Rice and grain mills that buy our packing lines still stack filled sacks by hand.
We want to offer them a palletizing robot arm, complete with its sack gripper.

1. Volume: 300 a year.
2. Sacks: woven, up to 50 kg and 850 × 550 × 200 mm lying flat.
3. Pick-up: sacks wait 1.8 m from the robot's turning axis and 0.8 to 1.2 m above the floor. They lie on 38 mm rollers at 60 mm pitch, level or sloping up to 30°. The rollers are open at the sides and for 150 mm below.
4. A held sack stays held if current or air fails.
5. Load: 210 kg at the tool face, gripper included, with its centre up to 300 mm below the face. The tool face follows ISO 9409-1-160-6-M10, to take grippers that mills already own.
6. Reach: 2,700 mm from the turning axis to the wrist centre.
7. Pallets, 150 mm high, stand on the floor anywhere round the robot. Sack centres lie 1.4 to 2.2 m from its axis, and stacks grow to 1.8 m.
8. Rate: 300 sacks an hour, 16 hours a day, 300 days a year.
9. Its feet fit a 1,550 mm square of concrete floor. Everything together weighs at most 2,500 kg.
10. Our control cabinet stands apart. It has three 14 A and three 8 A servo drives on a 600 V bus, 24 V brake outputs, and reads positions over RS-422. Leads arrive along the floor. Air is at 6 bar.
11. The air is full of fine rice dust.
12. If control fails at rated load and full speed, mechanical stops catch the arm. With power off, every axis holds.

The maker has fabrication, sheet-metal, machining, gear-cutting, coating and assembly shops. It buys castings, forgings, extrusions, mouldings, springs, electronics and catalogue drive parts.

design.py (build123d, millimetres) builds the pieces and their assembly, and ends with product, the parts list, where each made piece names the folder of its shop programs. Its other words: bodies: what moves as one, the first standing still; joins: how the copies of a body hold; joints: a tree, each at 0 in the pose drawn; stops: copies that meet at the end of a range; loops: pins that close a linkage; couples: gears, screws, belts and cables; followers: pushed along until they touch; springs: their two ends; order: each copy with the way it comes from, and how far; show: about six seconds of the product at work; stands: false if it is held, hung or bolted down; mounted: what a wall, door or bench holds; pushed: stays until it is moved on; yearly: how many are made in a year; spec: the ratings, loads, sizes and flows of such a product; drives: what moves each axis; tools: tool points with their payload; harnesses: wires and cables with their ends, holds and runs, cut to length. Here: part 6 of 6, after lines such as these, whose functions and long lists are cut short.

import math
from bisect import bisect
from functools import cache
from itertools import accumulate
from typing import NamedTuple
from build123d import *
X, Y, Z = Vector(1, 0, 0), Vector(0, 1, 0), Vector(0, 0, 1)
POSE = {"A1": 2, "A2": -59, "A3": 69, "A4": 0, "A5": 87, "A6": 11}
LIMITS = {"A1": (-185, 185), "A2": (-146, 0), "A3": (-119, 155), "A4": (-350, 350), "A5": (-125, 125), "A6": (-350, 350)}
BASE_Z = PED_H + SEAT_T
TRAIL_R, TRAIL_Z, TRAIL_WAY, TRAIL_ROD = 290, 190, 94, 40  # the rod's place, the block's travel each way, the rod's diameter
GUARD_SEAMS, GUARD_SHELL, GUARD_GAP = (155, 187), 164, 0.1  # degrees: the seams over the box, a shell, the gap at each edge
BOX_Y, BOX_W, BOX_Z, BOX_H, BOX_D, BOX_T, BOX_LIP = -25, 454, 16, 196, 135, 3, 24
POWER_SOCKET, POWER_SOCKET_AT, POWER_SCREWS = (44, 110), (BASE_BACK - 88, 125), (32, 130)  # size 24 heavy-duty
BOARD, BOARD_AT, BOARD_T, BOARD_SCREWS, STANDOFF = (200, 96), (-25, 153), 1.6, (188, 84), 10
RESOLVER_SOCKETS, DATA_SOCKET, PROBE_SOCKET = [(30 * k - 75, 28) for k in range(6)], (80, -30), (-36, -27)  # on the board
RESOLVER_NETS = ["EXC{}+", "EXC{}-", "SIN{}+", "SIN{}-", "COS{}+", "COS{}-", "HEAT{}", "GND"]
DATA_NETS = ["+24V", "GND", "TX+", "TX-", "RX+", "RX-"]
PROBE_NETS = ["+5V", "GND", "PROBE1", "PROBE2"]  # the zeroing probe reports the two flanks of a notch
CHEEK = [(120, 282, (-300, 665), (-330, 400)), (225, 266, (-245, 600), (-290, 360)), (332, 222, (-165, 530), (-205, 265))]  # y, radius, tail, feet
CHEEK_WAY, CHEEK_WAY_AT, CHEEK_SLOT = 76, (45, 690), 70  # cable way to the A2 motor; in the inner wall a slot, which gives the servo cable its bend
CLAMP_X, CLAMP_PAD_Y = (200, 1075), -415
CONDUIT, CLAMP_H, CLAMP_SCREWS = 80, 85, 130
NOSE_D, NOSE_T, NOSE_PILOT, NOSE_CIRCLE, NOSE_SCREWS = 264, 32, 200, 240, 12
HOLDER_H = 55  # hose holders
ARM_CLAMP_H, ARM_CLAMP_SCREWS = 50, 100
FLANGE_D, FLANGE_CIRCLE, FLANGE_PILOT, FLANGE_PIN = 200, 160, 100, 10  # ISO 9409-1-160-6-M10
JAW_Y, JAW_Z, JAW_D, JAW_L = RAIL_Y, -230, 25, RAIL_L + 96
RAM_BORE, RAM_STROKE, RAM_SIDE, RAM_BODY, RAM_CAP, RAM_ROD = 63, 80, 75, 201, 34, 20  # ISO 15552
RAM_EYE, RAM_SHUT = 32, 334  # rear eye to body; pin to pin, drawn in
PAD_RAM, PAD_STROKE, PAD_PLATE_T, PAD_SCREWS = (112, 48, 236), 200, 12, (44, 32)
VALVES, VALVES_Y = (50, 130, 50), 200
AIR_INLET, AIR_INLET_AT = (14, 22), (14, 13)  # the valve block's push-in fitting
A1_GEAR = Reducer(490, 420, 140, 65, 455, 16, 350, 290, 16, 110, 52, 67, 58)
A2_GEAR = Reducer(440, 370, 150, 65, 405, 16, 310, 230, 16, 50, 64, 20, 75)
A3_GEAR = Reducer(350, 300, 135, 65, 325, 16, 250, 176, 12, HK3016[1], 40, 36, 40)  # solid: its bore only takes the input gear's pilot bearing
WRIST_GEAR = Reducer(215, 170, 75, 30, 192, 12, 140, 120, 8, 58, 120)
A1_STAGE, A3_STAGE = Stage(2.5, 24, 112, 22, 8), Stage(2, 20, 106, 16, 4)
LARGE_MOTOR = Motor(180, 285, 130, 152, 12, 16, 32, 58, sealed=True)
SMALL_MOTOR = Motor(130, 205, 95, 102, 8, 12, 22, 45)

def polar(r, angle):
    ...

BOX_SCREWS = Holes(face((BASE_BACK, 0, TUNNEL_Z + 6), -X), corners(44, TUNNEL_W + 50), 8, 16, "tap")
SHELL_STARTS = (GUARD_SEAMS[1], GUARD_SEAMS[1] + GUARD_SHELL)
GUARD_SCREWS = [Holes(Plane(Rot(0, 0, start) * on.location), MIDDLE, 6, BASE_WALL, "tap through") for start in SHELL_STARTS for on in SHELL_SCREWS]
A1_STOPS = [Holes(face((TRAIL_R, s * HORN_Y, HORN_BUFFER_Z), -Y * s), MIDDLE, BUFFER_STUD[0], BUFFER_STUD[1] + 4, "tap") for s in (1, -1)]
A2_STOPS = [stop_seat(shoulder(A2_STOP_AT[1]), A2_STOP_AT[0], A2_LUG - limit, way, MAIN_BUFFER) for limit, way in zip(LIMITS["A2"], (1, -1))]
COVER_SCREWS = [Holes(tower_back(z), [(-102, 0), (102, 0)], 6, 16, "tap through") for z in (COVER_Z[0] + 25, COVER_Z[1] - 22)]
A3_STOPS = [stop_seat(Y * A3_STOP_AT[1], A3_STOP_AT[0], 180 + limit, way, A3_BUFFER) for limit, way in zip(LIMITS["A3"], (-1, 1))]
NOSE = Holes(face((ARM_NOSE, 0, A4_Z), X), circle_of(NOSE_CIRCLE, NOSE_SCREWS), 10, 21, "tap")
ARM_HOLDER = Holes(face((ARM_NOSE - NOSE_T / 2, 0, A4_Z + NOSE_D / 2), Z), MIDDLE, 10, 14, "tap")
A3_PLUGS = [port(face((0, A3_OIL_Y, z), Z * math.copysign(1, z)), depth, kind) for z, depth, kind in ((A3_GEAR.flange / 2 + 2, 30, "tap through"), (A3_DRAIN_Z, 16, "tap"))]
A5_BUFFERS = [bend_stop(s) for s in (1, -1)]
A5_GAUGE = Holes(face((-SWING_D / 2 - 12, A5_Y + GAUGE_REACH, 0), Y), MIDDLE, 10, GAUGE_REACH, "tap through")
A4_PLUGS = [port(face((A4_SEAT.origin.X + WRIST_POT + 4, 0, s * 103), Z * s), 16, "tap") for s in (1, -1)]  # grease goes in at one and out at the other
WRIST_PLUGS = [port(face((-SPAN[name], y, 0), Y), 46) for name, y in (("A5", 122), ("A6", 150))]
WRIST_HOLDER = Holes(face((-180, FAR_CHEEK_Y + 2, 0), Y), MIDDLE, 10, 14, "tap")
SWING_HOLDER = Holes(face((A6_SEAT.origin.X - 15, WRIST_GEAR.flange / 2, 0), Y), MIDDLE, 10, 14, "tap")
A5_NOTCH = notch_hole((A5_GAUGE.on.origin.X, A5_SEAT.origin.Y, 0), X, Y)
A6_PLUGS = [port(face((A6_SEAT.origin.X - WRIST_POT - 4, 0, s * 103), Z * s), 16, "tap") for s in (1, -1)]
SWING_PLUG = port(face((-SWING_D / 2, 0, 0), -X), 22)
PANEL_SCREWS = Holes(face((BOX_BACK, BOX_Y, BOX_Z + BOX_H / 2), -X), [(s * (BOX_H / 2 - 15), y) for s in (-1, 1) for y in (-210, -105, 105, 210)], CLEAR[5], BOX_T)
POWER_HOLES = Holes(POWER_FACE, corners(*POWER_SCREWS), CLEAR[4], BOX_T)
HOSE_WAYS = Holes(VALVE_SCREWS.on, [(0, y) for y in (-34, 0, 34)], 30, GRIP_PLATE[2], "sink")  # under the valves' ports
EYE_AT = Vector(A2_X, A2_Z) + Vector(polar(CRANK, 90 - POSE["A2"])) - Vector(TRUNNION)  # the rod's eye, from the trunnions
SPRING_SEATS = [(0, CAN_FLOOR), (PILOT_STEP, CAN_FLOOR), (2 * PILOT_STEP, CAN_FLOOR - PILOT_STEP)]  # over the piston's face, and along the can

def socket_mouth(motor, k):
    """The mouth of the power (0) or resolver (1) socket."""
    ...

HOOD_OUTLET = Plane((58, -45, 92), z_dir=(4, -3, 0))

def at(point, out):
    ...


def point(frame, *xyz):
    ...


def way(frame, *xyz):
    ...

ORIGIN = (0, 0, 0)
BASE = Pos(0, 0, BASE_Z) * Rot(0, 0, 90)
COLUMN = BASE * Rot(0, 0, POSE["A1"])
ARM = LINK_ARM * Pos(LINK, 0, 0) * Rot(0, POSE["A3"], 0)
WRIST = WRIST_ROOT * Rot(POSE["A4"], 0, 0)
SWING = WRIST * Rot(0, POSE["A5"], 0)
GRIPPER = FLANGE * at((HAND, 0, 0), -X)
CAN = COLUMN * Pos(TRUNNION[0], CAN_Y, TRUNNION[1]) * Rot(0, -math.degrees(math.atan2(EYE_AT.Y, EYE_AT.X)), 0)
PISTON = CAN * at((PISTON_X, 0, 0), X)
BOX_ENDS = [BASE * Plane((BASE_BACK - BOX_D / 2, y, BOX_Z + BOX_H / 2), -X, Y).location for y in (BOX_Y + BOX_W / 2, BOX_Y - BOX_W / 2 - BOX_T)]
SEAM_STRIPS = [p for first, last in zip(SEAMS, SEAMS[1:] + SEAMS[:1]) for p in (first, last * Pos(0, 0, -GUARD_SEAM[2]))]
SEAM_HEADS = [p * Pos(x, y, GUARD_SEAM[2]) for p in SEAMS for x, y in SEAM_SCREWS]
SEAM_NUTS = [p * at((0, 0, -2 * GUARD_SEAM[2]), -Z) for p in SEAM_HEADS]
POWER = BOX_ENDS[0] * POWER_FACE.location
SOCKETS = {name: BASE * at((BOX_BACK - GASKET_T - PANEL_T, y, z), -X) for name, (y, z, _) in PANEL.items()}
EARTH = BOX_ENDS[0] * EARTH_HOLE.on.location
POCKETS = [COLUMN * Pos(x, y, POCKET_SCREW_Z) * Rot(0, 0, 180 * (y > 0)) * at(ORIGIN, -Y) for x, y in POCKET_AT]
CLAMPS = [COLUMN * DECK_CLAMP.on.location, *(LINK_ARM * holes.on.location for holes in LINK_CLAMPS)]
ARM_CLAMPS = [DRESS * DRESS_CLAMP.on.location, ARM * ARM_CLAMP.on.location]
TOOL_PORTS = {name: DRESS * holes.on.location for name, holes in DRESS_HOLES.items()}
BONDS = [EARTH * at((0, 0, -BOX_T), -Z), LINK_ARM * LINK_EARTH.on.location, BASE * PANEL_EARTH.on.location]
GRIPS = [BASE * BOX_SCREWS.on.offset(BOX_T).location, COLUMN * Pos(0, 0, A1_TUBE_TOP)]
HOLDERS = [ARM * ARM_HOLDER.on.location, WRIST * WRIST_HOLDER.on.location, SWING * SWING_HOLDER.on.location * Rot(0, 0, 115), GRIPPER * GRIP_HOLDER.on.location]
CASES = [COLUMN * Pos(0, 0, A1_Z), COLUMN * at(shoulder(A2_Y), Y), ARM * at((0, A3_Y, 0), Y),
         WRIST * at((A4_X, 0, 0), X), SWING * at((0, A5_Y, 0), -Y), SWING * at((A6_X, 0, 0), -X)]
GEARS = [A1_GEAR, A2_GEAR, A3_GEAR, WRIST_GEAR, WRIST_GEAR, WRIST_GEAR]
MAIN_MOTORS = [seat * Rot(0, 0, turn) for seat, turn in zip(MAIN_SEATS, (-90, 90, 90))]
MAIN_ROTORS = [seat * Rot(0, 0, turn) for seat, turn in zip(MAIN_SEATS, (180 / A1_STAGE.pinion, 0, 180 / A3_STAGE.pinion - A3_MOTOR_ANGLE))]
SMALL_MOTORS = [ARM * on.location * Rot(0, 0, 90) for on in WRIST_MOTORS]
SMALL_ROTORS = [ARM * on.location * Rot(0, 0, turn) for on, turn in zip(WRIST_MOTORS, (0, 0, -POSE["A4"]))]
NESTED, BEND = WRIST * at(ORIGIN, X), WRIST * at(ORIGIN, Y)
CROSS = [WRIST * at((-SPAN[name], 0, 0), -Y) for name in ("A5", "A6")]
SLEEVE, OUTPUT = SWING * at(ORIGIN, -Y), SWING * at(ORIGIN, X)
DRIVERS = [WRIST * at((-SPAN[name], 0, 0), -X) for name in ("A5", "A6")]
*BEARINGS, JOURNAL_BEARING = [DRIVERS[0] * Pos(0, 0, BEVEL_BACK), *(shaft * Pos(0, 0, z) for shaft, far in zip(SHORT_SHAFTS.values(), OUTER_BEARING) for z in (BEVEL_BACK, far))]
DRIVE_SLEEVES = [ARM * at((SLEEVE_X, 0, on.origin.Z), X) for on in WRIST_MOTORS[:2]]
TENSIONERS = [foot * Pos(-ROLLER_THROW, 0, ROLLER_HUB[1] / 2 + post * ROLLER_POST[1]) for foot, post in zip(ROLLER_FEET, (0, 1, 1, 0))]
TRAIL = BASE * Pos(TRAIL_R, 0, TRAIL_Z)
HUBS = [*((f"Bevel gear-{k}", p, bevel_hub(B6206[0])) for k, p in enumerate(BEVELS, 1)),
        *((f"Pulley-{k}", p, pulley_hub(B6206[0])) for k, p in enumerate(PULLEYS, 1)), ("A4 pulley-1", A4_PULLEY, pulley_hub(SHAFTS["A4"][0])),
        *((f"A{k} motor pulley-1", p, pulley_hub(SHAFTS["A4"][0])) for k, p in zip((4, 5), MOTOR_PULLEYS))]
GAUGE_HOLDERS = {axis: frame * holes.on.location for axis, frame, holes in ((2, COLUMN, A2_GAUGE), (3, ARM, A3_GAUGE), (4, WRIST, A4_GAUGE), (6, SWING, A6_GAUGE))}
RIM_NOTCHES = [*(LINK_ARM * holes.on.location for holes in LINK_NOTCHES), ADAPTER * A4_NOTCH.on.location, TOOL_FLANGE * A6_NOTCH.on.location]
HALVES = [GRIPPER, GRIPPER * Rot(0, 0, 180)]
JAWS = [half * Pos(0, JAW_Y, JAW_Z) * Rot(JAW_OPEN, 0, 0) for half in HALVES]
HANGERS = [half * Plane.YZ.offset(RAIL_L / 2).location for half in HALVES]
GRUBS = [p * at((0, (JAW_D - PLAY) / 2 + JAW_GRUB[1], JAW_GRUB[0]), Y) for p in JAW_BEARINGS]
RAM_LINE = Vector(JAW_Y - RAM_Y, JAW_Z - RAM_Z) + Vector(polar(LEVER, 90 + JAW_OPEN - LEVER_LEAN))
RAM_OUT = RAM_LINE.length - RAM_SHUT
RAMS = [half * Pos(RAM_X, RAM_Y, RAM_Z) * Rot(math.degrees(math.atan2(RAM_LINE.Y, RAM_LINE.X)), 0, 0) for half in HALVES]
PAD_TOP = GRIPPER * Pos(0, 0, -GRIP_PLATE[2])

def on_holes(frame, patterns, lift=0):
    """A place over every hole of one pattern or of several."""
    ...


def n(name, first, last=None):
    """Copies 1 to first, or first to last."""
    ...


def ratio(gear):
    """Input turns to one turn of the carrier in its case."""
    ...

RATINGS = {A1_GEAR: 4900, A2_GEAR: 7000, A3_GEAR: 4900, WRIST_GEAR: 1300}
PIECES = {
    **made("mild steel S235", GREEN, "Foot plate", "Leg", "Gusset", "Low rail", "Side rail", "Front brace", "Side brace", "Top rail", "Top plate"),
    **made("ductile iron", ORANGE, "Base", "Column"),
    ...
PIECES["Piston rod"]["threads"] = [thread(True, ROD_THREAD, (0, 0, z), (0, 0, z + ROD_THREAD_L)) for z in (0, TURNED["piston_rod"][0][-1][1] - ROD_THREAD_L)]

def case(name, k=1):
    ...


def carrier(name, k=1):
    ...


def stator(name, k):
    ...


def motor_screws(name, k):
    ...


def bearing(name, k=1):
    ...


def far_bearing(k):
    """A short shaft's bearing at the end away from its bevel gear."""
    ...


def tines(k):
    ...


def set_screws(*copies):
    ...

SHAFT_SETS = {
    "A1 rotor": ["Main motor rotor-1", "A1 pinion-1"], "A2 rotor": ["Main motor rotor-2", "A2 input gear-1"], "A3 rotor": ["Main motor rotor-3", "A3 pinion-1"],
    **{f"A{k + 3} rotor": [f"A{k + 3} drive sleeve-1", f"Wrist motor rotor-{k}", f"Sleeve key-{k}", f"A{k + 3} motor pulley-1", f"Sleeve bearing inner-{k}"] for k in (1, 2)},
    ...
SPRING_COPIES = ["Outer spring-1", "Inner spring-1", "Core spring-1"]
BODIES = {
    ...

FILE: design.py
    "hand": ["Tool flange-1", *carrier("Wrist", 3), *n("A6 hub screw", 12), "Gripper plate-1", "Dowel-1", *n("Tool screw", 6), *n("Gripper rail", 2), *n("Rail screw", 8), *n("Rail washer", 16), *n("Hanger", 2),
             *n("Side plate", 2), *n("Side plate screw", 8), *n("Hanger screw", 4), *n("Jaw bearing", 4), *n("Jaw bearing screw", 8), *n("Cylinder bracket", 2), *n("Bracket screw", 4), *n("Clevis pin", 2), *n("E-clip", 2),
             "Pad cylinder-1", *n("Pad cylinder screw", 4), "Valve block-1", *n("Valve screw", 2), "Hose holder-4", "Notch pin-4", *n("Wrist dowel", 4, 6)],
    "trailing stop": ["Trailing stop-1"],
    **{f"tensioner {k}": [f"Tensioner roller-{k}"] for k in range(1, 5)},
    "can": ["Counterbalance can-1", "Can cap-1", *n("Can screw", 4), "End plate-1", *n("End plate screw", 4), *n("Bush", 2), *n("Rod bush", 2), "Rod wiper-1", *SPRING_COPIES],
    "piston": ["Piston rod-1", "Piston-1", "Piston nut-1", "Rod eye-1"],
    "A1 centre gear": ["A1 centre gear-1", "A1 centre bearing-1"], "A3 centre gear": ["A3 centre gear-1", "Input bearing inner-1"],
    **{name: copies + set_screws(*copies) for name, copies in SHAFT_SETS.items()},
    **{f"jaw {k}": [f"Jaw shaft-{k}", *n("Jaw journal", 2 * k - 1, 2 * k), *tines(k), f"Tie rod-{k}", f"Jaw lever-{k}", *(f"{name}-{b}" for name in ("Jaw bearing insert", "Grub screw") for b in (k, 5 - k))] for k in (1, 2)},
    **{f"cylinder {k}": [f"Jaw cylinder-{k}"] for k in (1, 2)},
    **{f"ram {k}": [f"Jaw cylinder rod-{k}", f"Clevis pin-{k + 2}", f"E-clip-{k + 2}"] for k in (1, 2)},
    "pad": ["Pad cylinder slide-1", "Pressure pad-1", *n("Pad screw", 4)],
}
BODIES["A3 rotor"].append("Pinion ring-1")
BODIES["A5 shaft"].append("A5 shaft circlip-1")
BODIES["A6 shaft"] += ["Wrist motor rotor-3", "Coupling-1", *n("Coupling screw", 2), "Tip spacer-1", *n("A6 shaft circlip", 2)]
BODIES["A5 cross shaft"].append("Long spacer-1")
BODIES["A6 cross shaft"].append("Short spacer-1")
BODIES["bend sleeve"].append("Shim ring-1")


def joined(how, first, *others):
    return [[other, first, how] for other in others]


GUARDS = [*n("Base guard", 2), "Rear guard-1"]
# Welds are MAG fillets on the pedestal and the pockets, TIG on the guard, the box and the jaws; glue is retaining compound.
# Flange sealant closes the faces of reducers and motors. The main axes run in oil; the wrist is packed with grease.
JOINS = [
    *(j for k, (low, side, top) in enumerate(((2, 1, 2), (2, 2, 2), (1, 2, 4), (1, 1, 4)), 1)
      for j in joined("weld", f"Leg-{k}", f"Foot plate-{k}", *n("Gusset", 2 * k - 1, 2 * k), f"Low rail-{low}", f"Side rail-{side}", f"Top rail-{top}", f"Top rail-{2 * side - 1}")
      + joined("weld", f"Foot plate-{k}", *n("Gusset", 2 * k - 1, 2 * k)) + joined("weld", f"Top rail-{k}", f"Top rail-{k % 4 + 1}", "Top plate-1")),
    *(j for name, k, low, top in (("Front brace", 1, "Low rail-1", 4), ("Front brace", 3, "Low rail-2", 2), ("Side brace", 1, "Side rail-1", 1), ("Side brace", 3, "Side rail-2", 3))
      for rail_copy in (low, f"Top rail-{top}") for j in joined("weld", rail_copy, *n(name, k, k + 1))),
    *(j for k, copy in enumerate(GUARDS, 1) for j in joined("weld", copy, *n("Guard seam", 2 * k - 1, 2 * k))),
    *joined("weld", "Connector box-1", "Socket end-1", "Box end-1", *n("Weld nut", 8)), *joined("weld", "Pocket plate-1", "Fork pocket-1"), *joined("weld", "Pocket plate-2", "Fork pocket-2"),
    *(j for k in (1, 2) for j in joined("weld", f"Jaw shaft-{k}", *tines(k), f"Jaw lever-{k}", *n("Jaw journal", 2 * k - 1, 2 * k)) + joined("weld", f"Tie rod-{k}", *tines(k))),
    # The eccentrics are transition fits that their reducers locate
    *(j for copies in SHAFT_SETS.values() for j in joined("press", *(copy for copy in copies if not set_screws(copy)))), *joined("press", "A3 pinion-1", "Pinion ring-1"),
    *joined("clamp", "Coupling-1", "Wrist motor rotor-3", "A6 shaft-1"),
    *joined("press", "Forearm-1", *n("Blanking plug", 8), *n("Large blanking plug", 4)), *joined("press", "Wrist body-1", *n("Blanking plug", 9, 10)),
    # The ball bearings' outer rings are push fits; those without a circlip float
    *joined("press", "Wrist body-1", *n("Bearing outer", 5), "Tip bearing outer-1"), *joined("press", "Swing housing-1", *n("Bearing outer", 6, 8), "Swing bearing outer-1"),
    *joined("press", "Forearm-1", "Shaft bearing outer-1"), *joined("press", "Swing journal-1", "Swing bearing inner-1", "Journal bearing outer-1"), *joined("press", "Counterbalance can-1", *n("Bush", 2), *n("Rod bush", 2), "Rod wiper-1"),
    *joined("press", "Base-1", "A1 tube seal-1", "A1 notch pin-1"), *joined("press", "Link arm-1", *n("Notch pin", 2), *n("A3 dowel", 3)),
    *joined("press", "Wrist adapter-1", "A4 shaft seal-1", "Notch pin-3", *n("Wrist dowel", 3)), *joined("press", "Wrist body-1", *n("A5 dowel", 3)),
    *joined("press", "Swing housing-1", "A5 notch pin-1"), *joined("press", "Tool flange-1", "Dowel-1", "Notch pin-4", *n("Wrist dowel", 4, 6)),
    *joined("press", "Forearm-1", "Pinion bearing-1", "Input bearing outer-1", *n("Sleeve bearing outer", 2)), *joined("press", "Top plate-1", *n("Locating pin", 2)),
    *joined("glue", "Column-1", "A1 cable tube-1"), *joined("press", "A3 centre gear-1", "Input bearing inner-1"),
    *joined("press", "A1 cable tube-1", "A1 cable grip-1"), *joined("press", "Connector box-1", "Box cable grip-1"),
]


def hinge(name, on, frame, axis=Z, moves=None, **more):
    return {"name": name, "type": "hinge", "on": on, "moves": moves or name, "at": point(frame, *ORIGIN), "axis": way(frame, *axis), **more}


def slide(name, on, frame, axis, travel):
    return {**hinge(name, on, frame, axis), "type": "slide", "range": travel}


LINKS = ["base", "column", "link arm", "forearm", "wrist", "swing", "hand"]
JOINTS = [
    *(hinge(name, LINKS[k], CASES[k], Z if k < 4 else -Z, LINKS[k + 1], range=[limit - POSE[name] for limit in LIMITS[name]]) for k, name in enumerate(POSE)),
    hinge("can", "column", CAN, Y), slide("piston", "can", PISTON, Z, [-56, 190]), slide("trailing stop", "base", TRAIL, Y, [-TRAIL_WAY, TRAIL_WAY]),
    *(hinge(f"tensioner {k}", "forearm" if k < 3 else "wrist", frame) for k, frame in enumerate(TENSIONERS, 1)),
    hinge("A1 centre gear", "column", CASES[0] * Pos(0, 0, A1_GEAR.length)), hinge("A3 centre gear", "forearm", CASES[2] * Pos(0, 0, A3_GEAR.length)),
    *(hinge(f"A{k} rotor", "column" if k < 3 else "forearm", frame) for k, frame in enumerate(MAIN_ROTORS + SMALL_ROTORS[:2], 1)),
    # The wrist's shafts turn in the link that carries them; the turn that A4 and A5 add to the motors behind them is left out
    hinge("A4 shaft", "wrist", CASES[3]), hinge("A5 shaft", "wrist", BEARINGS[0]), hinge("A6 shaft", "wrist", DRIVERS[1]),
    hinge("A5 cross shaft", "wrist", BEARINGS[1]), hinge("A6 cross shaft", "wrist", BEARINGS[3]), hinge("bend shaft", "swing", CASES[4], -Z),
    hinge("bend sleeve", "swing", BEARINGS[7]), hinge("flange shaft", "swing", BEARINGS[5]),
    *(joint for k, (jaw, ram) in enumerate(zip(JAWS, RAMS), 1) for joint in (
        hinge(f"jaw {k}", "hand", jaw, X), hinge(f"cylinder {k}", "hand", ram, X), slide(f"ram {k}", f"cylinder {k}", ram, Y, [-RAM_OUT, RAM_STROKE - RAM_OUT]))),
    slide("pad", "hand", PAD_TOP, -Z, [0, PAD_STROKE]),
]


def couple(follows, drive, follower, driver, **more):
    return {"follows": follows, "drive": drive, "between": [follower, driver], **more}


COUPLES = [
    couple("A1 centre gear", "A1", "A1 centre gear-1", "A1 crankshaft-1", ratio=-ratio(A1_GEAR), unit=True),
    couple("A1 rotor", "A1 centre gear", "A1 pinion-1", "A1 centre gear-1", ratio=-A1_STAGE.wheel / A1_STAGE.pinion),
    couple("A2 rotor", "A2", "A2 input gear-1", "A2 crankshaft-1", ratio=ratio(A2_GEAR), unit=True),
    couple("A3 centre gear", "A3", "A3 centre gear-1", "A3 crankshaft-1", ratio=-ratio(A3_GEAR), unit=True),
    couple("A3 rotor", "A3 centre gear", "A3 pinion-1", "A3 centre gear-1", ratio=-A3_STAGE.wheel / A3_STAGE.pinion),
    couple("A4 shaft", "A4", "A4 eccentric-1", "Wrist cycloid disc-1", ratio=-ratio(WRIST_GEAR), unit=True),
    couple("A4 rotor", "A4 shaft", "A4 motor pulley-1", "A4 pulley-1", belt="Motor belt-1"),
    couple("bend shaft", "A5", "A5 eccentric-1", "Wrist cycloid disc-3", ratio=-ratio(WRIST_GEAR), unit=True),
    couple("A5 cross shaft", "bend shaft", "Pulley-2", "Bend pulley-1", belt="A5 belt-1"),
    couple("A5 shaft", "A5 cross shaft", "Bevel gear-1", "Bevel gear-2", ratio=-1),
    couple("A5 rotor", "A5 shaft", "A5 motor pulley-1", "Pulley-1", belt="Motor belt-2"),
    couple("flange shaft", "A6", "A6 eccentric-1", "Wrist cycloid disc-5", ratio=ratio(WRIST_GEAR), unit=True),
    couple("bend sleeve", "flange shaft", "Bevel gear-5", "Bevel gear-4", ratio=-1),
    couple("A6 cross shaft", "bend sleeve", "Pulley-3", "Pulley-4", belt="A6 belt-1"),
    couple("A6 shaft", "A6 cross shaft", "A6 bevel gear-1", "Bevel gear-3", ratio=-1),
    *(couple(f"tensioner {k}", drive, f"Tensioner roller-{k}", wheel, belt=copy, crossed=True) for k, (drive, wheel, copy) in enumerate((
        ("A4 rotor", "A4 motor pulley-1", "Motor belt-1"), ("A5 rotor", "A5 motor pulley-1", "Motor belt-2"), ("A5 cross shaft", "Pulley-2", "A5 belt-1"), ("A6 cross shaft", "Pulley-3", "A6 belt-1")), 1)),
]


def servo(axis, name, k, torque, gearing, speed, **more):
    """Motor torque times gearing at 85% efficiency, or the reducer's rating if that is less; the drives give 2.4 times that for seconds."""
    rated = min(round(torque * abs(gearing) * 0.85, -1), RATINGS[GEARS[list(POSE).index(axis)]])
    return {"joint": axis, "by": [f"{name} motor stator-{k}", f"{name} motor rotor-{k}"], "rated": rated, "peak": round(2.4 * rated, -1), "speed": speed, "brake": True, **more}


# Arm and rated load ask up to 10,300 N m of A2, of which the counterbalance carries 5,900. The motor of A6 follows A5 as well as A4
DRIVES = [
    servo("A1", "Main", 1, 26, ratio(A1_GEAR) * A1_STAGE.wheel / A1_STAGE.pinion, 86), servo("A2", "Main", 2, 26, ratio(A2_GEAR), 84),
    servo("A3", "Main", 3, 26, ratio(A3_GEAR) * A3_STAGE.wheel / A3_STAGE.pinion, 84), servo("A4", "Wrist", 1, 13, WRIST_GEAR.pins, 100),
    servo("A5", "Wrist", 2, 13, WRIST_GEAR.pins, 110, **{"with": "A4"}), servo("A6", "Wrist", 3, 13, ratio(WRIST_GEAR), 184, **{"with": "A4"}),
    *({"joint": f"ram {k}", "by": [f"Jaw cylinder-{k}", f"Jaw cylinder rod-{k}"], "rated": 1590, "peak": 1870, "speed": 180} for k in (1, 2)),
    {"joint": "pad", "by": ["Pad cylinder-1", "Pad cylinder slide-1"], "rated": 135, "peak": 160, "speed": 300},
]


# ---------------------------------------------------------------- order of assembly
def put(copies, frame=None, side=Z, travel=100):
    """One step: the copies come from that side of the frame."""
    step = {"put": [copies] if isinstance(copies, str) else copies}
    return step if frame is None else {**step, "from": way(frame, *side), "travel": travel}


def each(copies, places, travel=40):
    """Screws and plugs that go in one by one, each along its own axis."""
    return [put(copy, place, Z, travel) for copy, place in zip(copies, places)]


def group(name, steps, frame, side, travel):
    return [{"group": name, "steps": steps}, put(f"@{name}", frame, side, travel)]


def fit_hub(copy, frame, side, travel=100):
    """A hub goes on with its set screw started."""
    screws = [put(f"Set screw-{k}", place, -Y, 50) for k, (hub, place, _) in enumerate(HUBS, 1) if hub == copy]
    return group(f"{copy} with screw", [put(copy), *screws], frame, side, travel)


def key_step(copy, shaft, out):
    """A key is brought in along its shaft and laid into the keyway."""
    return {"put": [copy], "path": [way(shaft, 5, 0, 0), way(shaft, 0, 0, out)]}


def fit_motor(name, k, frame, travel, *on_shaft):
    """The gears of A1 and A2 are heated to 200 C and slid on to the shaft, so that no press bears on the motor's bearings."""
    unit = put(stator(name, k) + [f"{name} motor rotor-{k}"])
    return [*group(f"{name} motor {k}", [unit, *on_shaft], frame, Z, travel), put(motor_screws(name, k), frame, Z, 45)]

def fit_belt_motor(k):
    frame = DRIVE_SLEEVES[k - 1]
    return fit_motor("Wrist", k, SMALL_MOTORS[k - 1], 170, put(f"A{k + 3} drive sleeve-1", frame), put(f"Sleeve key-{k}", frame, X, 30),
                     *fit_hub(f"A{k + 3} motor pulley-1", frame, Z), put(bearing("Sleeve bearing", k), frame))


def tensioner(k, screw, *post):
    """A tensioner with its screw put through it."""
    frame = TENSIONERS[k - 1]
    return {"group": f"tensioner {k}", "steps": [put([f"Tensioner hub-{k}", f"Tensioner roller-{k}"]), put(screw, frame), *(put(copy, frame, -Z) for copy in post)]}


def fit_gauge(axis, holder):
    """A holder is set over its notch on the measuring stand, and its screws are sealed."""
    k, frame = list(GAUGE_HOLDERS).index(axis) + 1, GAUGE_HOLDERS[axis]
    return [put(holder, frame, Z, 30), put([*n("Gauge screw", 2 * k - 1, 2 * k), f"Gauge cartridge-{axis}"], frame, Z, 30)]


def fit_short_shaft(name, k, frame, *more, spacers=()):
    steps = [put(f"{name}-1"), *more, put(bearing("Bearing", 2 * k), frame, -Z, 60), put(f"Key-{2 * k + 3}", frame, X, 30), *fit_hub(f"Bevel gear-{k + 1}", frame, -Z, 40)]
    return [*group(name, steps, frame, Z, 180), put(f"Circlip-{k + 1}", frame, Z, 150), put(far_bearing(k), frame, Z, 130),
            *(put(copy, frame) for copy in spacers), key_step(f"Key-{2 * k + 4}", frame, 80)]


def fit_jaw(k):
    jaw = JAWS[k - 1]
    return {"group": f"jaw {k}", "steps": [put(f"Jaw shaft-{k}"), put(f"Jaw lever-{k}", jaw, X, 600), put(f"Jaw journal-{2 * k - 1}", jaw, X), put(f"Jaw journal-{2 * k}", jaw, -X),
                                           put(tines(k), jaw, Y, 300), put(f"Tie rod-{k}", jaw, Y, 30)]}


def fit_hanger(k):
    frame = HANGERS[k - 1]
    return [put(f"Hanger-{k}", frame), put(n("Hanger screw", 2 * k - 1, 2 * k), frame), *(put([f"Jaw bearing-{b}", f"Jaw bearing insert-{b}"], frame) for b in (2 * k - 1, 2 * k)),
            put(n("Jaw bearing screw", 4 * k - 3, 4 * k), frame)]


def fit_ram(k):
    ram = RAMS[k - 1]
    return [put([f"Jaw cylinder-{k}", f"Jaw cylinder rod-{k}"], ram, -Y, 80), put(f"Clevis pin-{k + 2}", ram, -X, 60), put(f"E-clip-{k + 2}", ram, -Z, 20),
            put(f"Cylinder bracket-{k}", HALVES[k - 1], -Y, 50), put(n("Bracket screw", 2 * k - 1, 2 * k), GRIPPER, -Z, 200), put(f"Clevis pin-{k}", ram, -X, 60), put(f"E-clip-{k}", ram, -Z, 20)]


WORLD = Pos()
PEDESTAL_STEPS = [
    put("Low rail-1"), put("Leg-4", WORLD, X), put("Leg-3", WORLD, -X), put(n("Side rail", 2), WORLD, Y), put(n("Leg", 2), WORLD, Y), put("Low rail-2", WORLD, Y, 150),
    put(n("Foot plate", 4), WORLD, -Z), put(n("Gusset", 8), WORLD, Z, 700), put(n("Front brace", 4) + n("Side brace", 4), WORLD, Z, 600),
    *(put(copy, WORLD, Z, 150) for copy in n("Top rail", 4)), put("Top plate-1", WORLD)]
WELD_NUTS = [nut for _, nut in sorted((place.position.Y, f"Weld nut-{k}") for k, place in enumerate(PANEL_SCREWS.places(), 1))]
BOX_STEPS = [
    *group("box", [put("Connector box-1"), *(put(nut, BASE, Y, BOX_W) for nut in WELD_NUTS), put("Socket end-1", BASE, Y), put("Box end-1", BASE, -Y)], BASE, -X, 200),
    {"put": n("Box screw", 4), "path": [way(BASE, -60, 0, 0), way(BASE, 0, 0, 40), way(BASE, -120, 0, 0)]},
    put("Box cable grip-1", BASE, -X, 160), put(n("Box end screw", 2), BASE, -Y),
    *({"put": copies, "path": [way(BASE, -40, 0, 0), way(BASE, 0, 0, -down), way(BASE, -120, 0, 0)]} for copies, down in ((n("Standoff", 6), 20), (["Resolver board-1"], 40), (n("Board screw", 6), 20))),
    put(["Motor socket-1", "Motor plug-1"], POWER), put("Earth washer-1", POWER), put(n("Socket screw", 4) + ["Earth screw-1"], POWER),
    *({"put": [nut], "path": [way(BASE, 0, -20, 0), way(BASE, 0, 0, BASE_Z + POWER_SOCKET_AT[1] - place.position.Z), way(BASE, -150, 0, 0)]}
      for nut, place in zip([*n("Motor socket nut", 4), "Earth nut-1"], [*on_holes(BOX_ENDS[0], POWER_HOLES), EARTH]))]
PANEL_STEPS = [
    put("Connector panel-1"), put(["Data socket-1", "Valve socket-1", "Air bulkhead-1", *n("Service socket", 2), "Zeroing socket-1", *n("Spare socket", 3),
                                   "Spare air bulkhead-1", "Tool power socket-1", "Earth washer-3"], BASE, -X), put("Earth screw-3", BASE, -X),
    put([*n("Small socket nut", 6), *n("Socket nut", 4), "Large socket nut-1", "Earth nut-2"], BASE, X)]
BASE_STEPS = [put("Base-1"), put(["A1 tube seal-1", "A1 notch pin-1"], BASE), put("Oil plug-1", BASE, -Z, 200),
              put("Trailing stop-1", BASE, Z, 150), put("Stop rod-1", BASE, Y, 560), put("Stop rod screw-1", BASE, X, 40), *each(n("A1 buffer", 2), on_holes(BASE, A1_STOPS))]
GUARD_WAYS = [*(start + GUARD_SHELL / 2 for start in SHELL_STARTS), sum(GUARD_SEAMS) / 2]
GUARD_STEPS = [
    *(step for k, copy in enumerate(GUARDS, 1) for step in group(
        copy.lower(), [put(copy), *(put(f"Guard seam-{j}", SEAM_STRIPS[j - 1], Y, 30) for j in (2 * k - 1, 2 * k))], BASE, (*polar(1, GUARD_WAYS[k - 1]), 0), 100)),
    *each(n("Guard screw", 6), on_holes(BASE, GUARD_SCREWS)), *each(n("Seam screw", 6) + n("Seam nut", 6), SEAM_HEADS + SEAM_NUTS, 20)]
COLUMN_STEPS = [put("Column-1"), put(case("A1") + carrier("A1") + BODIES["A1 centre gear"], COLUMN, -Z, 150), put(n("Main case screw", 16), COLUMN, -Z)]
# The cap is closed in a press, against 15 kN, which brings the rod out for its eye. Two M16 jacking screws in its floor then push the piston out until the eye meets the crank pin;
# they hold it there whenever a pin is drawn, and come out before the end plate goes on.
CAN_STEPS = [
    put("Counterbalance can-1"), put("Bush-1", CAN, Y), put("Bush-2", CAN, -Y), put("Rod bush-1", CAN, -X, 240), put("Rod bush-2", CAN, X), put("Rod wiper-1", CAN, X),
    put(SPRING_COPIES, CAN, -X, 500),
    *group("piston", [put("Piston rod-1"), put("Piston-1", CAN, -X), put("Piston nut-1", CAN, -X)], CAN, -X, 720),
    put("Can cap-1", CAN, -X), put(n("Can screw", 4), CAN, -X, 190), put("Rod eye-1", CAN, X)]
FOREARM_STEPS = [
    put("Forearm-1"), put("Pinion bearing-1", ARM, Y, 160), put(bearing("Input bearing"), ARM, -Y, 120),
    put(case("A3") + carrier("A3") + ["A3 centre gear-1", "A3 centre bearing-1"], ARM, -Y, 120), put(n("A3 case screw", 16), ARM, -Y),
    *each([*n("A3 buffer", 2), *n("Oil plug", 5, 6), "Hose holder-1"], on_holes(ARM, [*A3_STOPS, *A3_PLUGS, ARM_HOLDER])),
    put(n("Blanking plug", 5), ARM, -Y), put(n("Blanking plug", 6, 8), ARM, Y), put(n("Large blanking plug", 4), ARM, -X)]
DRESS_STEPS = [put("Dress bracket-1"), put("Arm clamp-1", ARM), put(n("Clamp screw", 7, 8), ARM), put(n("Clamp nut", 2), ARM, -Z),
               put(["Tool socket-1", "Tool air coupling-1"], ARM, X), put(n("Tool port nut", 2), ARM, -X)]
SWING_STEPS = [
    put("Swing housing-1"), put(bearing("Swing bearing"), SWING, -Y), *fit_short_shaft("Flange shaft", 3, OUTPUT),
    put(case("Wrist", 3) + carrier("Wrist", 3) + ["A6 eccentric-1"], SWING, X), put(n("Wrist case screw", 25, 36), SWING, X),
    put(case("Wrist", 2) + carrier("Wrist", 2) + ["A5 eccentric-1"], SWING, Y), put(n("Wrist case screw", 13, 24), SWING, Y),
    put("Tool flange-1", SWING, X), put(n("Wrist dowel", 4, 6), SWING, X), put(n("A6 hub screw", 12) + ["Dowel-1"], SWING, X), put("Notch pin-4", RIM_NOTCHES[3]), *fit_gauge(6, "Wrist gauge holder-2"),
    *each(["A5 notch pin-1", *n("Oil plug", 12, 13), "Oil plug-9", "Hose holder-3"], on_holes(SWING, [A5_NOTCH, *A6_PLUGS, SWING_PLUG, SWING_HOLDER]))]
WRIST_STEPS = [
    put("Wrist body-1"),
    *group("A6 shaft", [put("A6 shaft-1"), put("A6 shaft circlip-1", WRIST, X, 130), put("Small key-1", NESTED, X), put("A6 bevel gear-1", WRIST, X, 130),
                        put("Tip spacer-1", WRIST, X)], WRIST, -X, 290),
    put(bearing("Tip bearing"), WRIST, X, 320), put("A6 shaft circlip-2", WRIST, X, 320), put("Tip cap-1", WRIST, X, 320), put(n("Tip cap screw", 3), WRIST, X, 320),
    *group("A5 shaft", [put("A5 shaft-1"), put("Middle needle bearing-1", WRIST, -X, 470), put("Needle bearing-1", WRIST, -X), put("Needle bearing-2", WRIST, X), put("A5 shaft circlip-1", WRIST, X),
                        put(bearing("Bearing"), WRIST, X), put("Key-4", NESTED, X), *fit_hub("Bevel gear-1", WRIST, X)], WRIST, -X, 920), put("Circlip-1", WRIST, -X, 860),
    put(case("Wrist", 1) + carrier("Wrist", 1) + ["A4 eccentric-1"], WRIST, -X, 860), put(n("Wrist case screw", 12), WRIST, -X),
    *group("A4 shaft", [put("A4 shaft-1"), put("Large needle bearing-1", WRIST, -X), put("Large needle bearing-2", WRIST, X), put("Key-2", NESTED, X)], WRIST, -X, 860),
    *group("adapter", [put("Wrist adapter-1"), put("A4 shaft seal-1", WRIST, -X), put("Notch pin-3", RIM_NOTCHES[2])], WRIST, -X, 800),
    put(n("Wrist dowel", 3) + n("Wrist hub washer", 12), WRIST, -X), put(n("A4 hub screw", 12), WRIST, -X),
    *fit_short_shaft("A5 cross shaft", 1, CROSS[0], spacers=["Long spacer-1"]), *fit_short_shaft("A6 cross shaft", 2, CROSS[1], spacers=["Short spacer-1"]),
    *group("swing", SWING_STEPS, WRIST, X, 240), put("Swing journal-1", WRIST, -Y, 120), put(n("Journal screw", 6), WRIST, -Y),
    *fit_short_shaft("Bend sleeve", 4, SLEEVE, put("Needle bearing-3", SLEEVE, -Z), put("Needle bearing-4", SLEEVE), spacers=["Shim ring-1"]),
    *group("bend shaft", [put("Bend shaft-1"), put("Small key-3", BEND, X)], WRIST, Y, 340), put(n("A5 dowel", 3), WRIST, Y), put("Centring plug-1", WRIST, Y),
    put(n("Wrist hub washer", 13, 24), WRIST, Y), put(n("A5 hub screw", 12), WRIST, Y),
    # Each belt has the slack to go over its pulleys' flanges; its tensioner is then turned in to 400 N a strand
    put(n("Blanking plug", 9, 10), WRIST, -Y), *fit_hub("Pulley-3", WRIST, -Y), *fit_hub("Pulley-4", WRIST, -Y), {"put": ["A6 belt-1"], "in_place": "wound"},
    tensioner(4, "Tensioner screw-2"), put("@tensioner 4", WRIST, -Y),
    key_step("Small key-2", BEND, -50), *fit_hub("Pulley-2", WRIST, -Y), put("Bend pulley-1", WRIST, -Y),
    {"put": ["A5 belt-1"], "in_place": "wound"}, tensioner(3, "Tensioner post screw-2", "Tensioner post-2"), put("@tensioner 3", WRIST, -Y),
    put("Belt gasket-1", WRIST, -Y), put("Belt cover-1", WRIST, -Y), put(n("Belt cover screw", 11), WRIST, -Y),
    *each([*n("Wrist buffer", 2), *n("Oil plug", 7, 8), *n("Oil plug", 10, 11), "Gauge cartridge-5", "Hose holder-2"], on_holes(WRIST, [*A5_BUFFERS, *WRIST_PLUGS, *A4_PLUGS, A5_GAUGE, WRIST_HOLDER])),
    *fit_gauge(4, "Wrist gauge holder-1")]
GRIPPER_STEPS = [
    put("Gripper plate-1"), put(["Pad cylinder-1", "Pad cylinder slide-1"], GRIPPER, -Z), put(n("Pad cylinder screw", 4), GRIPPER), put(n("Gripper rail", 2), GRIPPER, -Z, 200),
    put(n("Rail washer", 8), GRIPPER, -Z, 200), put(n("Rail washer", 9, 12), GRIPPER, -Y), put(n("Rail washer", 13, 16), GRIPPER, Y),
    put(n("Rail screw", 8) + n("Side plate", 2), GRIPPER, -Z, 200), put(n("Side plate screw", 4), GRIPPER, -Y), put(n("Side plate screw", 5, 8), GRIPPER, Y),
    *fit_hanger(1), fit_jaw(1), put("@jaw 1", GRIPPER, -X, JAW_L), fit_jaw(2), put("@jaw 2", GRIPPER, -X, JAW_L), *fit_hanger(2), *each(n("Grub screw", 4), GRUBS),
    *fit_ram(1), *fit_ram(2), put(["Valve block-1", "Hose holder-4"], GRIPPER), put(n("Valve screw", 2), GRIPPER)]
ORDER = [
    put(n("Anchor", 8)), *group("pedestal", PEDESTAL_STEPS, WORLD, Z, 100), put(n("Anchor washer", 8), WORLD), put(n("Anchor nut", 8), WORLD),
    put(n("Locating pin", 2), WORLD), *group("base", BASE_STEPS, BASE, Z, 100), put(n("Base bolt", 8), BASE, Z, 160),
    *group("column", COLUMN_STEPS, BASE, Z, 200), put(n("Main hub screw", 12), BASE, -Z, 280), put(["A1 cable tube-1", "Oil plug-2"], COLUMN, Z, 520), put("A1 cable grip-1", COLUMN),
    *fit_motor("Main", 1, MAIN_MOTORS[0], 400, put("A1 pinion-1", MAIN_MOTORS[0], -Z)), put(["Conduit clamp-1", "Gauge cartridge-1"], COLUMN), put(n("Clamp screw", 2), COLUMN),
    put(case("A2") + carrier("A2"), COLUMN, -Y, 200), put(n("Main case screw", 17, 32), COLUMN, -Y), *each(n("Stop buffer", 2), on_holes(COLUMN, A2_STOPS)),
    *group("link arm", [put("Link arm-1"), *each(n("Notch pin", 2), RIM_NOTCHES)], COLUMN, -Y, 200), put(n("A2 hub washer", 12), COLUMN, -Y, 420),
    put(n("Main hub screw", 13, 24), COLUMN, -Y, 420),
    put(n("Oil plug", 3, 4), COLUMN, Y, 220), *fit_motor("Main", 2, MAIN_MOTORS[1], 300, put("A2 input gear-1", MAIN_MOTORS[1], -Z, 60)), *fit_gauge(2, "A2 gauge holder-1"),
    put("Hub cap spacer-1", COLUMN, -Y, 350), put("Hub cap-1", COLUMN, -Y, 300), put("Hub cap screw-1", COLUMN, -Y, 140),
    *group("counterbalance", CAN_STEPS, CAN, (-0.5, 0, 0.866), 450), put("Long trunnion-1", COLUMN, Y, 330), put("Short trunnion-1", COLUMN, -Y), put(n("Trunnion screw", 4), COLUMN, Y),
    put(n("Trunnion screw", 5, 8), COLUMN, -Y), put("Crank pin-1", COLUMN, -Y, 200), put("Crank pin screw-1", COLUMN, -Y, 220), put("End plate-1", CAN, -X), put(n("End plate screw", 4), CAN, -X),
    *group("forearm", FOREARM_STEPS, ARM, Y, 100), put(n("A3 dowel", 3) + n("A3 hub washer", 12), ARM, -Y, 220), put(n("A3 hub screw", 12), ARM, -Y, 220),
    *fit_motor("Main", 3, MAIN_MOTORS[2], 180, *(put(copy, MAIN_MOTORS[2], -Z, 160) for copy in ("A3 pinion-1", "Pinion ring-1"))), *fit_gauge(3, "A3 gauge holder-1"),
    *group("wrist", WRIST_STEPS, ARM, X, 720),
    *({"put": [copy], "path": [way(ARM, 70, 0, 0), way(ARM * NOSE.on.location, *spot, 0)]} for copy, spot in zip(n("Adapter screw", NOSE_SCREWS), NOSE.spots)),
    put(bearing("Shaft bearing"), ARM, -X, 170), put("Shaft bearing circlip-1", ARM, -X, 170),
    key_step("Key-1", NESTED, -150), *fit_hub("A4 pulley-1", ARM, -X, 150), key_step("Key-3", NESTED, -150), *fit_hub("Pulley-1", ARM, -X, 150),
    # The slack belts go in by the window, and each motor's pulley is passed through its belt; they are listed after the motors
    *fit_belt_motor(1), *fit_belt_motor(2), {"put": n("Motor belt", 2), "in_place": "wound"},
    *(step for k, parts in ((1, ["Tensioner screw-1"]), (2, ["Tensioner post screw-1", "Tensioner post-1"]))
      for step in (tensioner(k, *parts), {"put": [f"@tensioner {k}"], "path": [way(ARM, -38, 0, 0), way(ARM, 0, 100, 0)]})),
    *fit_motor("Wrist", 3, SMALL_MOTORS[2], 300, put("Coupling-1", SMALL_MOTORS[2], -Z, 60), put("Coupling screw-1", ARM, Y)), put("Coupling screw-2", ARM, Y),
    put("Arm gasket-1", ARM, Y), put("Arm cover-1", ARM, Y), put(n("Arm cover screw", 8), ARM, Y),
    put(n("Conduit clamp", 2, 3), COLUMN, -Y), put(n("Clamp screw", 3, 6) + ["Earth washer-2"], COLUMN, -Y), put("Earth screw-2", COLUMN, -Y),
    *group("dress bracket", DRESS_STEPS, ARM, Z, 100), put("Arm clamp-2", ARM), put(n("Dress bracket screw", 4) + n("Clamp screw", 9, 10), ARM),
    put("Rear cover-1", COLUMN, -X), *each(n("Rear cover screw", 4), on_holes(COLUMN, COVER_SCREWS)), put("Port cap-1", COLUMN, Y),
    *(step for k, frame in enumerate(POCKETS, 1) for step in (*group(f"pocket {k}", [put(f"Pocket plate-{k}"), put(f"Fork pocket-{k}", frame)], frame, Z, 100),
                                                              put(n("Pocket washer", 4 * k - 3, 4 * k), frame), put(n("Pocket screw", 4 * k - 3, 4 * k), frame))),
    *group("gripper", GRIPPER_STEPS, GRIPPER, -Z, 60), put(n("Tool screw", 6), GRIPPER, -Z, 200), put("Pressure pad-1", GRIPPER, -Z, 350), put(n("Pad screw", 4), GRIPPER, -Z),
    *GUARD_STEPS, *BOX_STEPS, put("Panel gasket-1", BASE, -X), *group("panel", PANEL_STEPS, BASE, -X, 60), put(n("Panel screw", 8) + ["Data plug-1", "Valve plug-1"], BASE, -X),
]


# ---------------------------------------------------------------- wiring
# The cabinet (left out) holds six servo drives on a 600 V bus and the two-channel stop circuit, which cuts the drives and drops the brakes.
#   600 V, three phases a drive: A1 to A3 14 A (40 A peak), A4 to A6 8 A (20 A peak); motor socket, six cores to each motor
#   24 V, 6 A, from the cabinet's brake outputs: six holding brakes, 1 A each, on two of those cores
#   24 V, 0.4 A, data socket: the resolver board, which makes its own 12 V, 5 V and 3.3 V, excites each resolver from an amplifier of its own and reads it,
#       reads each winding's thermistor (J1 to J6), and sends both to the cabinet over RS-422 (J7); the zeroing probe reaches it by the zeroing socket (J8)
#   24 V, 0.2 A, from the cell's outputs, valve socket: three solenoid valves; air at 6 bar through the bulkhead union
#   Earth: a core to each motor, whose bare flange earths its casting; a wire from the socket's leading earth contact to the box's stud,
#       one from there to the base, whose bare foot is bolted to the pedestal's bare top, and one from the base to the link arm, which carries no motor
# Each motor has a sheathed, screened servo cable, on which its plug's gland seals. Below the A1 grip, shut in the tube and the base, the sheaths are
# stripped and the cores run in one closed sleeve: A1 twists them and the resolver cables (370 degrees a metre) 185 degrees in 545 mm (340 a metre).
# The gripper's hose and valve cable are a dress pack of their own, which is unplugged at the forearm's bracket when it is worn.
MOTOR_CORES = {"U": "brown", "V": "black", "PE": "green-yellow", "BRAKE+": "red 1 mm2", "BRAKE-": "blue 1 mm2", "W": "grey"}  # in the order of an M23 power plug's pins
SIGNAL_COLOURS = ["white", "brown", "green", "yellow", "grey", "pink", "blue", "red"]
VALVE_NETS = ["JAW1", "JAW2", "0V", "PAD"]
EARTH_PIN = 37  # the leading contact on the motor connector's frame, after the six pins of each axis
MOTORS = [(f"{name} motor-{k}", motor, frame) for name, motor, frames in (("Main", LARGE_MOTOR, MAIN_MOTORS), ("Wrist", SMALL_MOTOR, SMALL_MOTORS)) for k, frame in enumerate(frames, 1)]
VALVE_PLACE = GRIPPER * Pos(0, VALVES_Y, 0)


def end(on, by, frame, **more):
    """A cable's end; it leaves along the frame's z."""
    return {"on": on, "by": by, "at": point(frame, *ORIGIN), "out": way(frame, *Z), "row": way(frame, *X), **more}


def hold(frame, xyz, along, by=None):
    return {**({"by": by} if by else {}), "at": point(frame, *xyz), "along": way(frame, *along)}


def led(frame, *points):
    return [point(frame, *xyz) for xyz in points]


def motor_cores(axis, first=1):
    """An axis has six pins in a row in the motor socket; first is its first pin at the cable's other end."""
    phase = 14 if axis < 4 else 8
    return [[f"{net}{axis}", str(6 * axis - 5 + k), str(first + k), colour, 0 if net == "PE" else 1 if "BRAKE" in net else phase] for k, (net, colour) in enumerate(MOTOR_CORES.items())]


def feed_size(axis):
    return 4 if axis < 4 else 2.5


def motor_wires(axis):
    """A servo cable's stripped cores, from the motor socket to where its sheath begins."""
    return [[net, f"power.{pin}", f"sheaths.{pin}", f"{0.5 if 'BRAKE' in net else feed_size(axis)} mm2 {colour.split()[0]} flex 600 V", amps] for net, pin, _, colour, amps in motor_cores(axis)]


def servo_cable(axis):
    return {"kind": f"4x{feed_size(axis)}+2x0.5 screened robot cable 600 V", "from": "sheaths", "to": f"m{axis}",
            "cores": [[net, pin, far, colour.replace("1 mm2", "0.5 mm2"), amps] for net, pin, far, colour, amps in motor_cores(axis)]}


def signal_cable(kind, d, start, stop, nets, amps):
    return {"kind": kind, "d": d, "from": start, "to": stop, "cores": [[net, str(k), str(k), colour, amps] for k, (net, colour) in enumerate(zip(nets, SIGNAL_COLOURS), 1)]}


def hose(d, start="a", stop="b", colour="white"):
    return {"kind": f"{colour} PU hose {d}x{d - 2}", "d": d, "from": start, "to": stop}


def single(name, a, b, run, cable):
    """A harness of one cable or hose."""
    return {"name": name, "ends": {"a": a, "b": b}, "runs": [["a", *run, "b"]], "cables": [cable]}


def behind(socket):
    return socket * at((0, 0, -14), -Z)


def to_cabinet(x):
    """A lead goes on along the floor, inside the pedestal."""
    return {"by": "open", "at": [x, -40, 16], "out": [0, -1, 0]}


def valve_port(valve, side):
    return end("Valve block-1", "fitting", VALVE_PLACE * at((-HOSE_WAYS.spots[valve][1], 7 * side, 0), -Z))


CABLE_SET = {
    "name": "Robot cable set", "after": "Earth nut-1",
    "ends": {"power": end("Socket end-1", f"heavy-duty {EARTH_PIN}", POWER * at((0, 0, -12), -Z), drawn="Motor socket-1", amps=40),
             **{f"j{axis}": {"board": "Resolver board-1", "ref": f"J{axis}", "keyed": "axis number on plug and board"} for axis in range(1, 7)},
             **{f"{kind}{axis}": end(copy, plug, frame * socket_mouth(motor, k).location, fitted_in_place=True, keyed="axis number and the branch's length")
                for axis, (copy, motor, frame) in enumerate(MOTORS, 1) for k, (kind, plug) in enumerate((("m", "M23 6"), ("r", "M23 12")))},
             "earth": end("Earth screw-1", "ring M6", EARTH * Plane(ORIGIN, Z, -Y).location),
             "base earth": end("Box screw-1", "ring M8", BASE * BOX_SCREWS.places(BOX_T)[0] * Plane(ORIGIN, Z, Y).location),
             "link earth": end("Earth screw-2", "ring M6", BONDS[1] * Plane(ORIGIN, Z, X).location),
             "sheaths": {"by": "strip", "body": "column", **hold(GRIPS[1], (0, 0, -36), Z)},
             "valves in": end("Valve socket-1", "solder", behind(SOCKETS["valves"]), pitch=2.5), "air in": end("Air bulkhead-1", "fitting", behind(SOCKETS["air"])),
             "valves out": end("Tool socket-1", "solder", behind(TOOL_PORTS["valves"]), pitch=2.5), "air out": end("Tool air coupling-1", "fitting", behind(TOOL_PORTS["air"]))},
    "holds": {"box": hold(GRIPS[0], (0, 0, -6), Z, "Box cable grip-1"), "A1": hold(GRIPS[1], (0, 0, -6), Z, "A1 cable grip-1"),
              **{f"clamp {k}": hold(frame, (0, 0, CLAMP_H), X, f"Conduit clamp-{k}") for k, frame in enumerate(CLAMPS, 1)},
              **{f"arm {k}": hold(frame, (0, 0, ARM_CLAMP_H), X, f"Arm clamp-{k}") for k, frame in enumerate(ARM_CLAMPS, 1)},
              "cheek": hold(COLUMN, (CHEEK_WAY_AT[0], CHEEK[2][0] - 10, CHEEK_WAY_AT[1]), Y.rotate(Axis.Z, -30))},
    "runs": [{"via": ["power", 275, *led(BASE, (-550, 110, 95), (-530, 25, 62)), "box"], "cover": "ties"},
             *([f"j{axis}", 225 + 5 * axis, *led(BASE, (-555, (BOARD_AT[0] - x) / 2, 125)), "box"] for axis, (x, _) in enumerate(RESOLVER_SOCKETS, 1)),
             ["power", 105, "earth"], ["valves in", 180, "box"], ["air in", 190, "box"], ["base earth", 95, "box"],
             {"via": ["box", 1100, *led(BASE, (-300, 0, 35), (-120, 0, 35), (-20, 0, 100), (0, 0, 220)), "sheaths", 30, "A1"], "cover": "sleeve"},
             ["A1", 350, *led(COLUMN, (-12, -14, 745), (-55, -62, 780), (-98, -112, 715)), "m1"], ["A1", 350, *led(COLUMN, (-5, -25, 755), (-10, -90, 750), (-5, -106, 670)), "r1"],
             {"via": ["A1", 400, *led(COLUMN, (8, 28, 738), (32, 110, 760), (45, 220, 712)), "cheek"], "cover": "sleeve"},
             ["cheek", 260, *led(COLUMN, (95, 376, 682), (180, 388, 655)), "m2"], ["cheek", 275, *led(COLUMN, (100, 415, 690), (200, 415, 655)), "r2"],
             {"via": ["A1", 640, *led(COLUMN, (3, -28, 740), (10, -88, 764), (22, -172, 690), (25, -205, 560), (55, -278, 465)), "clamp 1"], "cover": "sleeve"},
             {"via": ["clamp 1", 720, *led(COLUMN, (280, -350, 455), (345, -430, 540), (375, -510, 720)), "clamp 2", CLAMP_X[1] - CLAMP_X[0] + 2, "clamp 3"], "cover": "conduit 60"},
             ["clamp 3", 170, "link earth"],
             {"via": ["clamp 3", 810, *led(ARM, (-10, -490, -20), (100, -440, 110), (265, -330, 170)), "arm 1", 395, *led(ARM, (295, -25, 185), (190, 0, 210)), "arm 2"], "cover": "sleeve"},
             ["arm 1", 155, "valves out"], ["arm 1", 185, "air out"],
             *(["arm 2", length, *led(ARM, (-70, 70, 190), (-95, 180, 50), (-50, y, -65)), name] for name, length, y in (("m3", 600, 245), ("r3", 600, 285))),
             *(["arm 2", length, *led(ARM, *((x, y, z + up) for x, y, z in points)), f"{kind}{axis}"]
               for axis, length, points in ((4, 655, [(-75, 90, 160), (-135, 125, -20), (-185, 105, -175)]), (5, 385, [(-130, 75, 165)]), (6, 530, [(-75, 85, 165), (-175, 110, -20)]))
               for kind, up in (("m", 20), ("r", -20)))],
    "wires": [["PE", f"power.{EARTH_PIN}", "earth.1", "6 mm2 green-yellow 600 V"], ["PE", "base earth.1", "link earth.1", "4 mm2 green-yellow flex 600 V"],
              *(wire for axis in range(1, 7) for wire in motor_wires(axis))],
    "cables": [*(servo_cable(axis) for axis in range(1, 7)),
               *(signal_cable("8x0.14 screened robot cable, twisted pairs", 5.4, f"j{axis}", f"r{axis}", [net.format(axis) for net in RESOLVER_NETS], 0.05) for axis in range(1, 7)),
               signal_cable("4x0.34 robot cable", 5.2, "valves in", "valves out", VALVE_NETS, 0.2), hose(8, "air in", "air out", "black")]}
CABLE_SET["ends"]["m1"]["exit"] = way(COLUMN, *Z)  # an angled plug, which gives the A1 servo cable room for its bend
DRESS_PACK = {
    "name": "Tool dress pack",
    "ends": {"plug": end("Tool socket-1", "M12 4", TOOL_PORTS["valves"] * Pos(0, 0, 18)), "coupling": end("Tool air coupling-1", "fitting", TOOL_PORTS["air"] * Pos(0, 0, 18)),
             "valves": end("Valve block-1", "M8 4", VALVE_PLACE * at((-47, -8, 38), -X)), "air": end("Valve block-1", "fitting", VALVE_PLACE * at((-VALVES[1] / 2 - AIR_INLET[1], *AIR_INLET_AT), -X))},
    # The holders swivel after the hose as A4 and A6 wind it up; here they keep their direction
    "holds": {f"holder {k}": hold(frame, (0, 0, HOLDER_H), X, f"Hose holder-{k}") for k, frame in enumerate(HOLDERS, 1)},
    "runs": [["plug", 85, "holder 1"], ["coupling", 125, "holder 1"],
             {"via": ["holder 1", 1450, *led(WRIST, (-460, 20, 200), (-400, 220, 230), (-480, 420, 120), (-600, 330, -20), (-480, 215, -60), (-300, 215, -10)), "holder 2",
                      520, *led(WRIST, (-40, 245, 10), (110, 230, -40), (110, 180, -145)), "holder 3",
                      1220, *led(GRIPPER, (-120, 120, 95), (-230, -40, 70), (-380, -55, 70), (-460, 90, 70), (-370, 200, 60)), "holder 4"], "cover": "conduit 15"},
             ["holder 4", 102, "valves"], ["holder 4", 104, "air"]],
    "cables": [signal_cable("4x0.34 robot cable", 5.2, "plug", "valves", VALVE_NETS, 0.2), hose(8, "coupling", "air", "black")]}
DATA_CABLE = signal_cable("6x0.25 grey screened cable, twisted pairs", 6.2, "a", "b", DATA_NETS, 0.4)

HARNESSES = [
    CABLE_SET, DRESS_PACK,
    single("Data link", {"board": "Resolver board-1", "ref": "J7"}, end("Data socket-1", "solder", behind(SOCKETS["data"]), pitch=2.5), [180], DATA_CABLE) | {"after": "Earth nut-1"},
    single("Probe link", {"board": "Resolver board-1", "ref": "J8"}, end("Zeroing socket-1", "solder", behind(SOCKETS["zeroing"]), pitch=2.5), [175],
           signal_cable("4x0.14 grey screened cable", 4.4, "a", "b", PROBE_NETS, 0.02)) | {"after": "Earth nut-1"},
    {"name": "Base bond", "after": "Earth nut-1", "runs": [["stud", 130, "base"]], "wires": [["PE", "stud.1", "base.1", "6 mm2 green-yellow flex 600 V"]],
     "ends": {"stud": end("Earth screw-1", "ring M6", EARTH * Plane(ORIGIN, Z, X).location),
              "base": end("Box screw-4", "ring M8", BASE * BOX_SCREWS.places(BOX_T)[3] * Plane(ORIGIN, Z, Y).location)}},
    *(single(f"Jaw {k} hose {side + 1}", valve_port(valve, 1 - 2 * side), end(f"Jaw cylinder-{k}", "fitting", RAMS[k - 1] * Pos(0, RAM_EYE + y, RAM_SIDE / 2)), [length, *led(GRIPPER, *points)], hose(6))
      for k, valve, ports in ((1, 0, ((RAM_BODY - 15, 215), (15, 355))), (2, 2, ((15, 250, (-50, 150, -62), (-80, 85, -52)), (RAM_BODY - 15, 385, (-62, 90, -85), (-85, -20, -65)))))
      for side, (y, length, *points) in enumerate(ports)),
    *(single(f"Pad hose {side + 1}", valve_port(1, 1 - 2 * side), end("Pad cylinder-1", "fitting", PAD_TOP * at((0, PAD_RAM[1] / 2, z), Y)), [length], hose(6))
      for side, (z, length) in enumerate(((-PAD_STROKE - 22, 345), (-20, 200)))),
    single("Motor lead", end("Motor socket-1", f"heavy-duty {EARTH_PIN}", POWER * HOOD_OUTLET.location, drawn="Motor plug-1", amps=40), to_cabinet(-60),
           [1420, [-330, -690, 750], [-340, -690, 480], [-310, -670, 270], [-230, -590, 185], [-150, -440, 160]],
           {"kind": "37x4 screened cable 600 V", "d": 28, "from": "a", "to": "b",
            "cores": [*(core for axis in range(1, 7) for core in motor_cores(axis, 6 * axis - 5)), ["PE", str(EARTH_PIN), str(EARTH_PIN), "green-yellow 10 mm2", 0]]}),
    single("Data lead", end("Data socket-1", "M23 12", SOCKETS["data"] * Pos(0, 0, 68), drawn="Data plug-1"), to_cabinet(170),
           [1380, [240, -730, 900], [270, -680, 580], [200, -560, 360], [185, -400, 160]], DATA_CABLE | {"d": 9}),
    single("Valve lead", end("Valve socket-1", "M12 4", SOCKETS["valves"] * Pos(0, 0, 68), drawn="Valve plug-1"), to_cabinet(70),
           [1300, [70, -720, 740], [100, -660, 440], [80, -570, 250], [70, -420, 140]], signal_cable("4x0.75 cable", 9, "a", "b", VALVE_NETS, 0.2)),
    single("Air lead", end("Air bulkhead-1", "fitting", SOCKETS["air"] * Pos(0, 0, 18)), to_cabinet(30), [1340, [-72, -690, 720], [-45, -660, 440], [-45, -610, 270], [10, -500, 185], [20, -390, 150]], hose(8)),
]


def pose(a1, a2, a3, a6):
    """Joint moves that bring the axes to these controller angles with the gripper level."""
    return {name: angle - POSE[name] for name, angle in zip(POSE, (a1, a2, a3, 0, 90 - a2 - a3, a6))}


def jaws(stroke, pad_down):
    return {"ram 1": stroke - RAM_OUT, "ram 2": stroke - RAM_OUT, "pad": pad_down}


product = {
    "name": "Six-axis sack palletizing robot on a pedestal",
    "yearly": 300,
    "pieces": PIECES, "bodies": BODIES, "joins": JOINS, "joints": JOINTS, "couples": COUPLES, "drives": DRIVES, "order": ORDER, "harnesses": HARNESSES,
    "loops": [{"between": ["piston", "link arm"], "at": point(CAN, EYE_AT.length, 0, 0), "axis": way(CAN, *Y)},
              *({"between": [f"ram {k}", f"jaw {k}"], "at": point(ram, 0, RAM_LINE.length, 0), "axis": way(ram, *X)} for k, ram in enumerate(RAMS, 1))],
    "springs": [{"copy": copy, "from": ["can", point(CAN, x, 0, 0)], "to": ["piston", point(PISTON, 0, 0, z)]} for copy, (z, x) in zip(SPRING_COPIES, SPRING_SEATS)],
    "followers": [{"joint": "trailing stop", "between": ["Trailing stop-1", "Column-1"], "pushed": True}],
    "stops": [{"joint": "trailing stop", "at": end_of_way, "between": ["Trailing stop-1", copy]} for end_of_way, copy in zip((TRAIL_WAY, -TRAIL_WAY), n("A1 buffer", 2))],
    "tools": [{"on": "Tool flange-1", "at": point(GRIPPER, *ORIGIN), "payload_kg": 210}],
    "show": [{"move": pose(0, -44, 102, 0) | jaws(0, 0), "seconds": 1.2}, {"move": jaws(RAM_STROKE, 110), "seconds": 0.7}, {"move": pose(0, -75, 95, 0), "seconds": 0.9},
             {"move": pose(-105, -68, 88, 90), "seconds": 1.9}, {"move": pose(-105, -28, 76, 90), "seconds": 1}, {"move": jaws(0, 0), "seconds": 0.7},
             {"move": dict.fromkeys([*POSE, "ram 1", "ram 2"], 0), "seconds": 1.9}],
    "stands": False, "mounted": n("Foot plate", 4) + n("Anchor", 8) + n("Anchor nut", 8),
    "spec": {"grams": (1267 + 545 + 90) * 1000, "mates": [["Tool flange-1", f"PCD {FLANGE_CIRCLE}"]]},
}
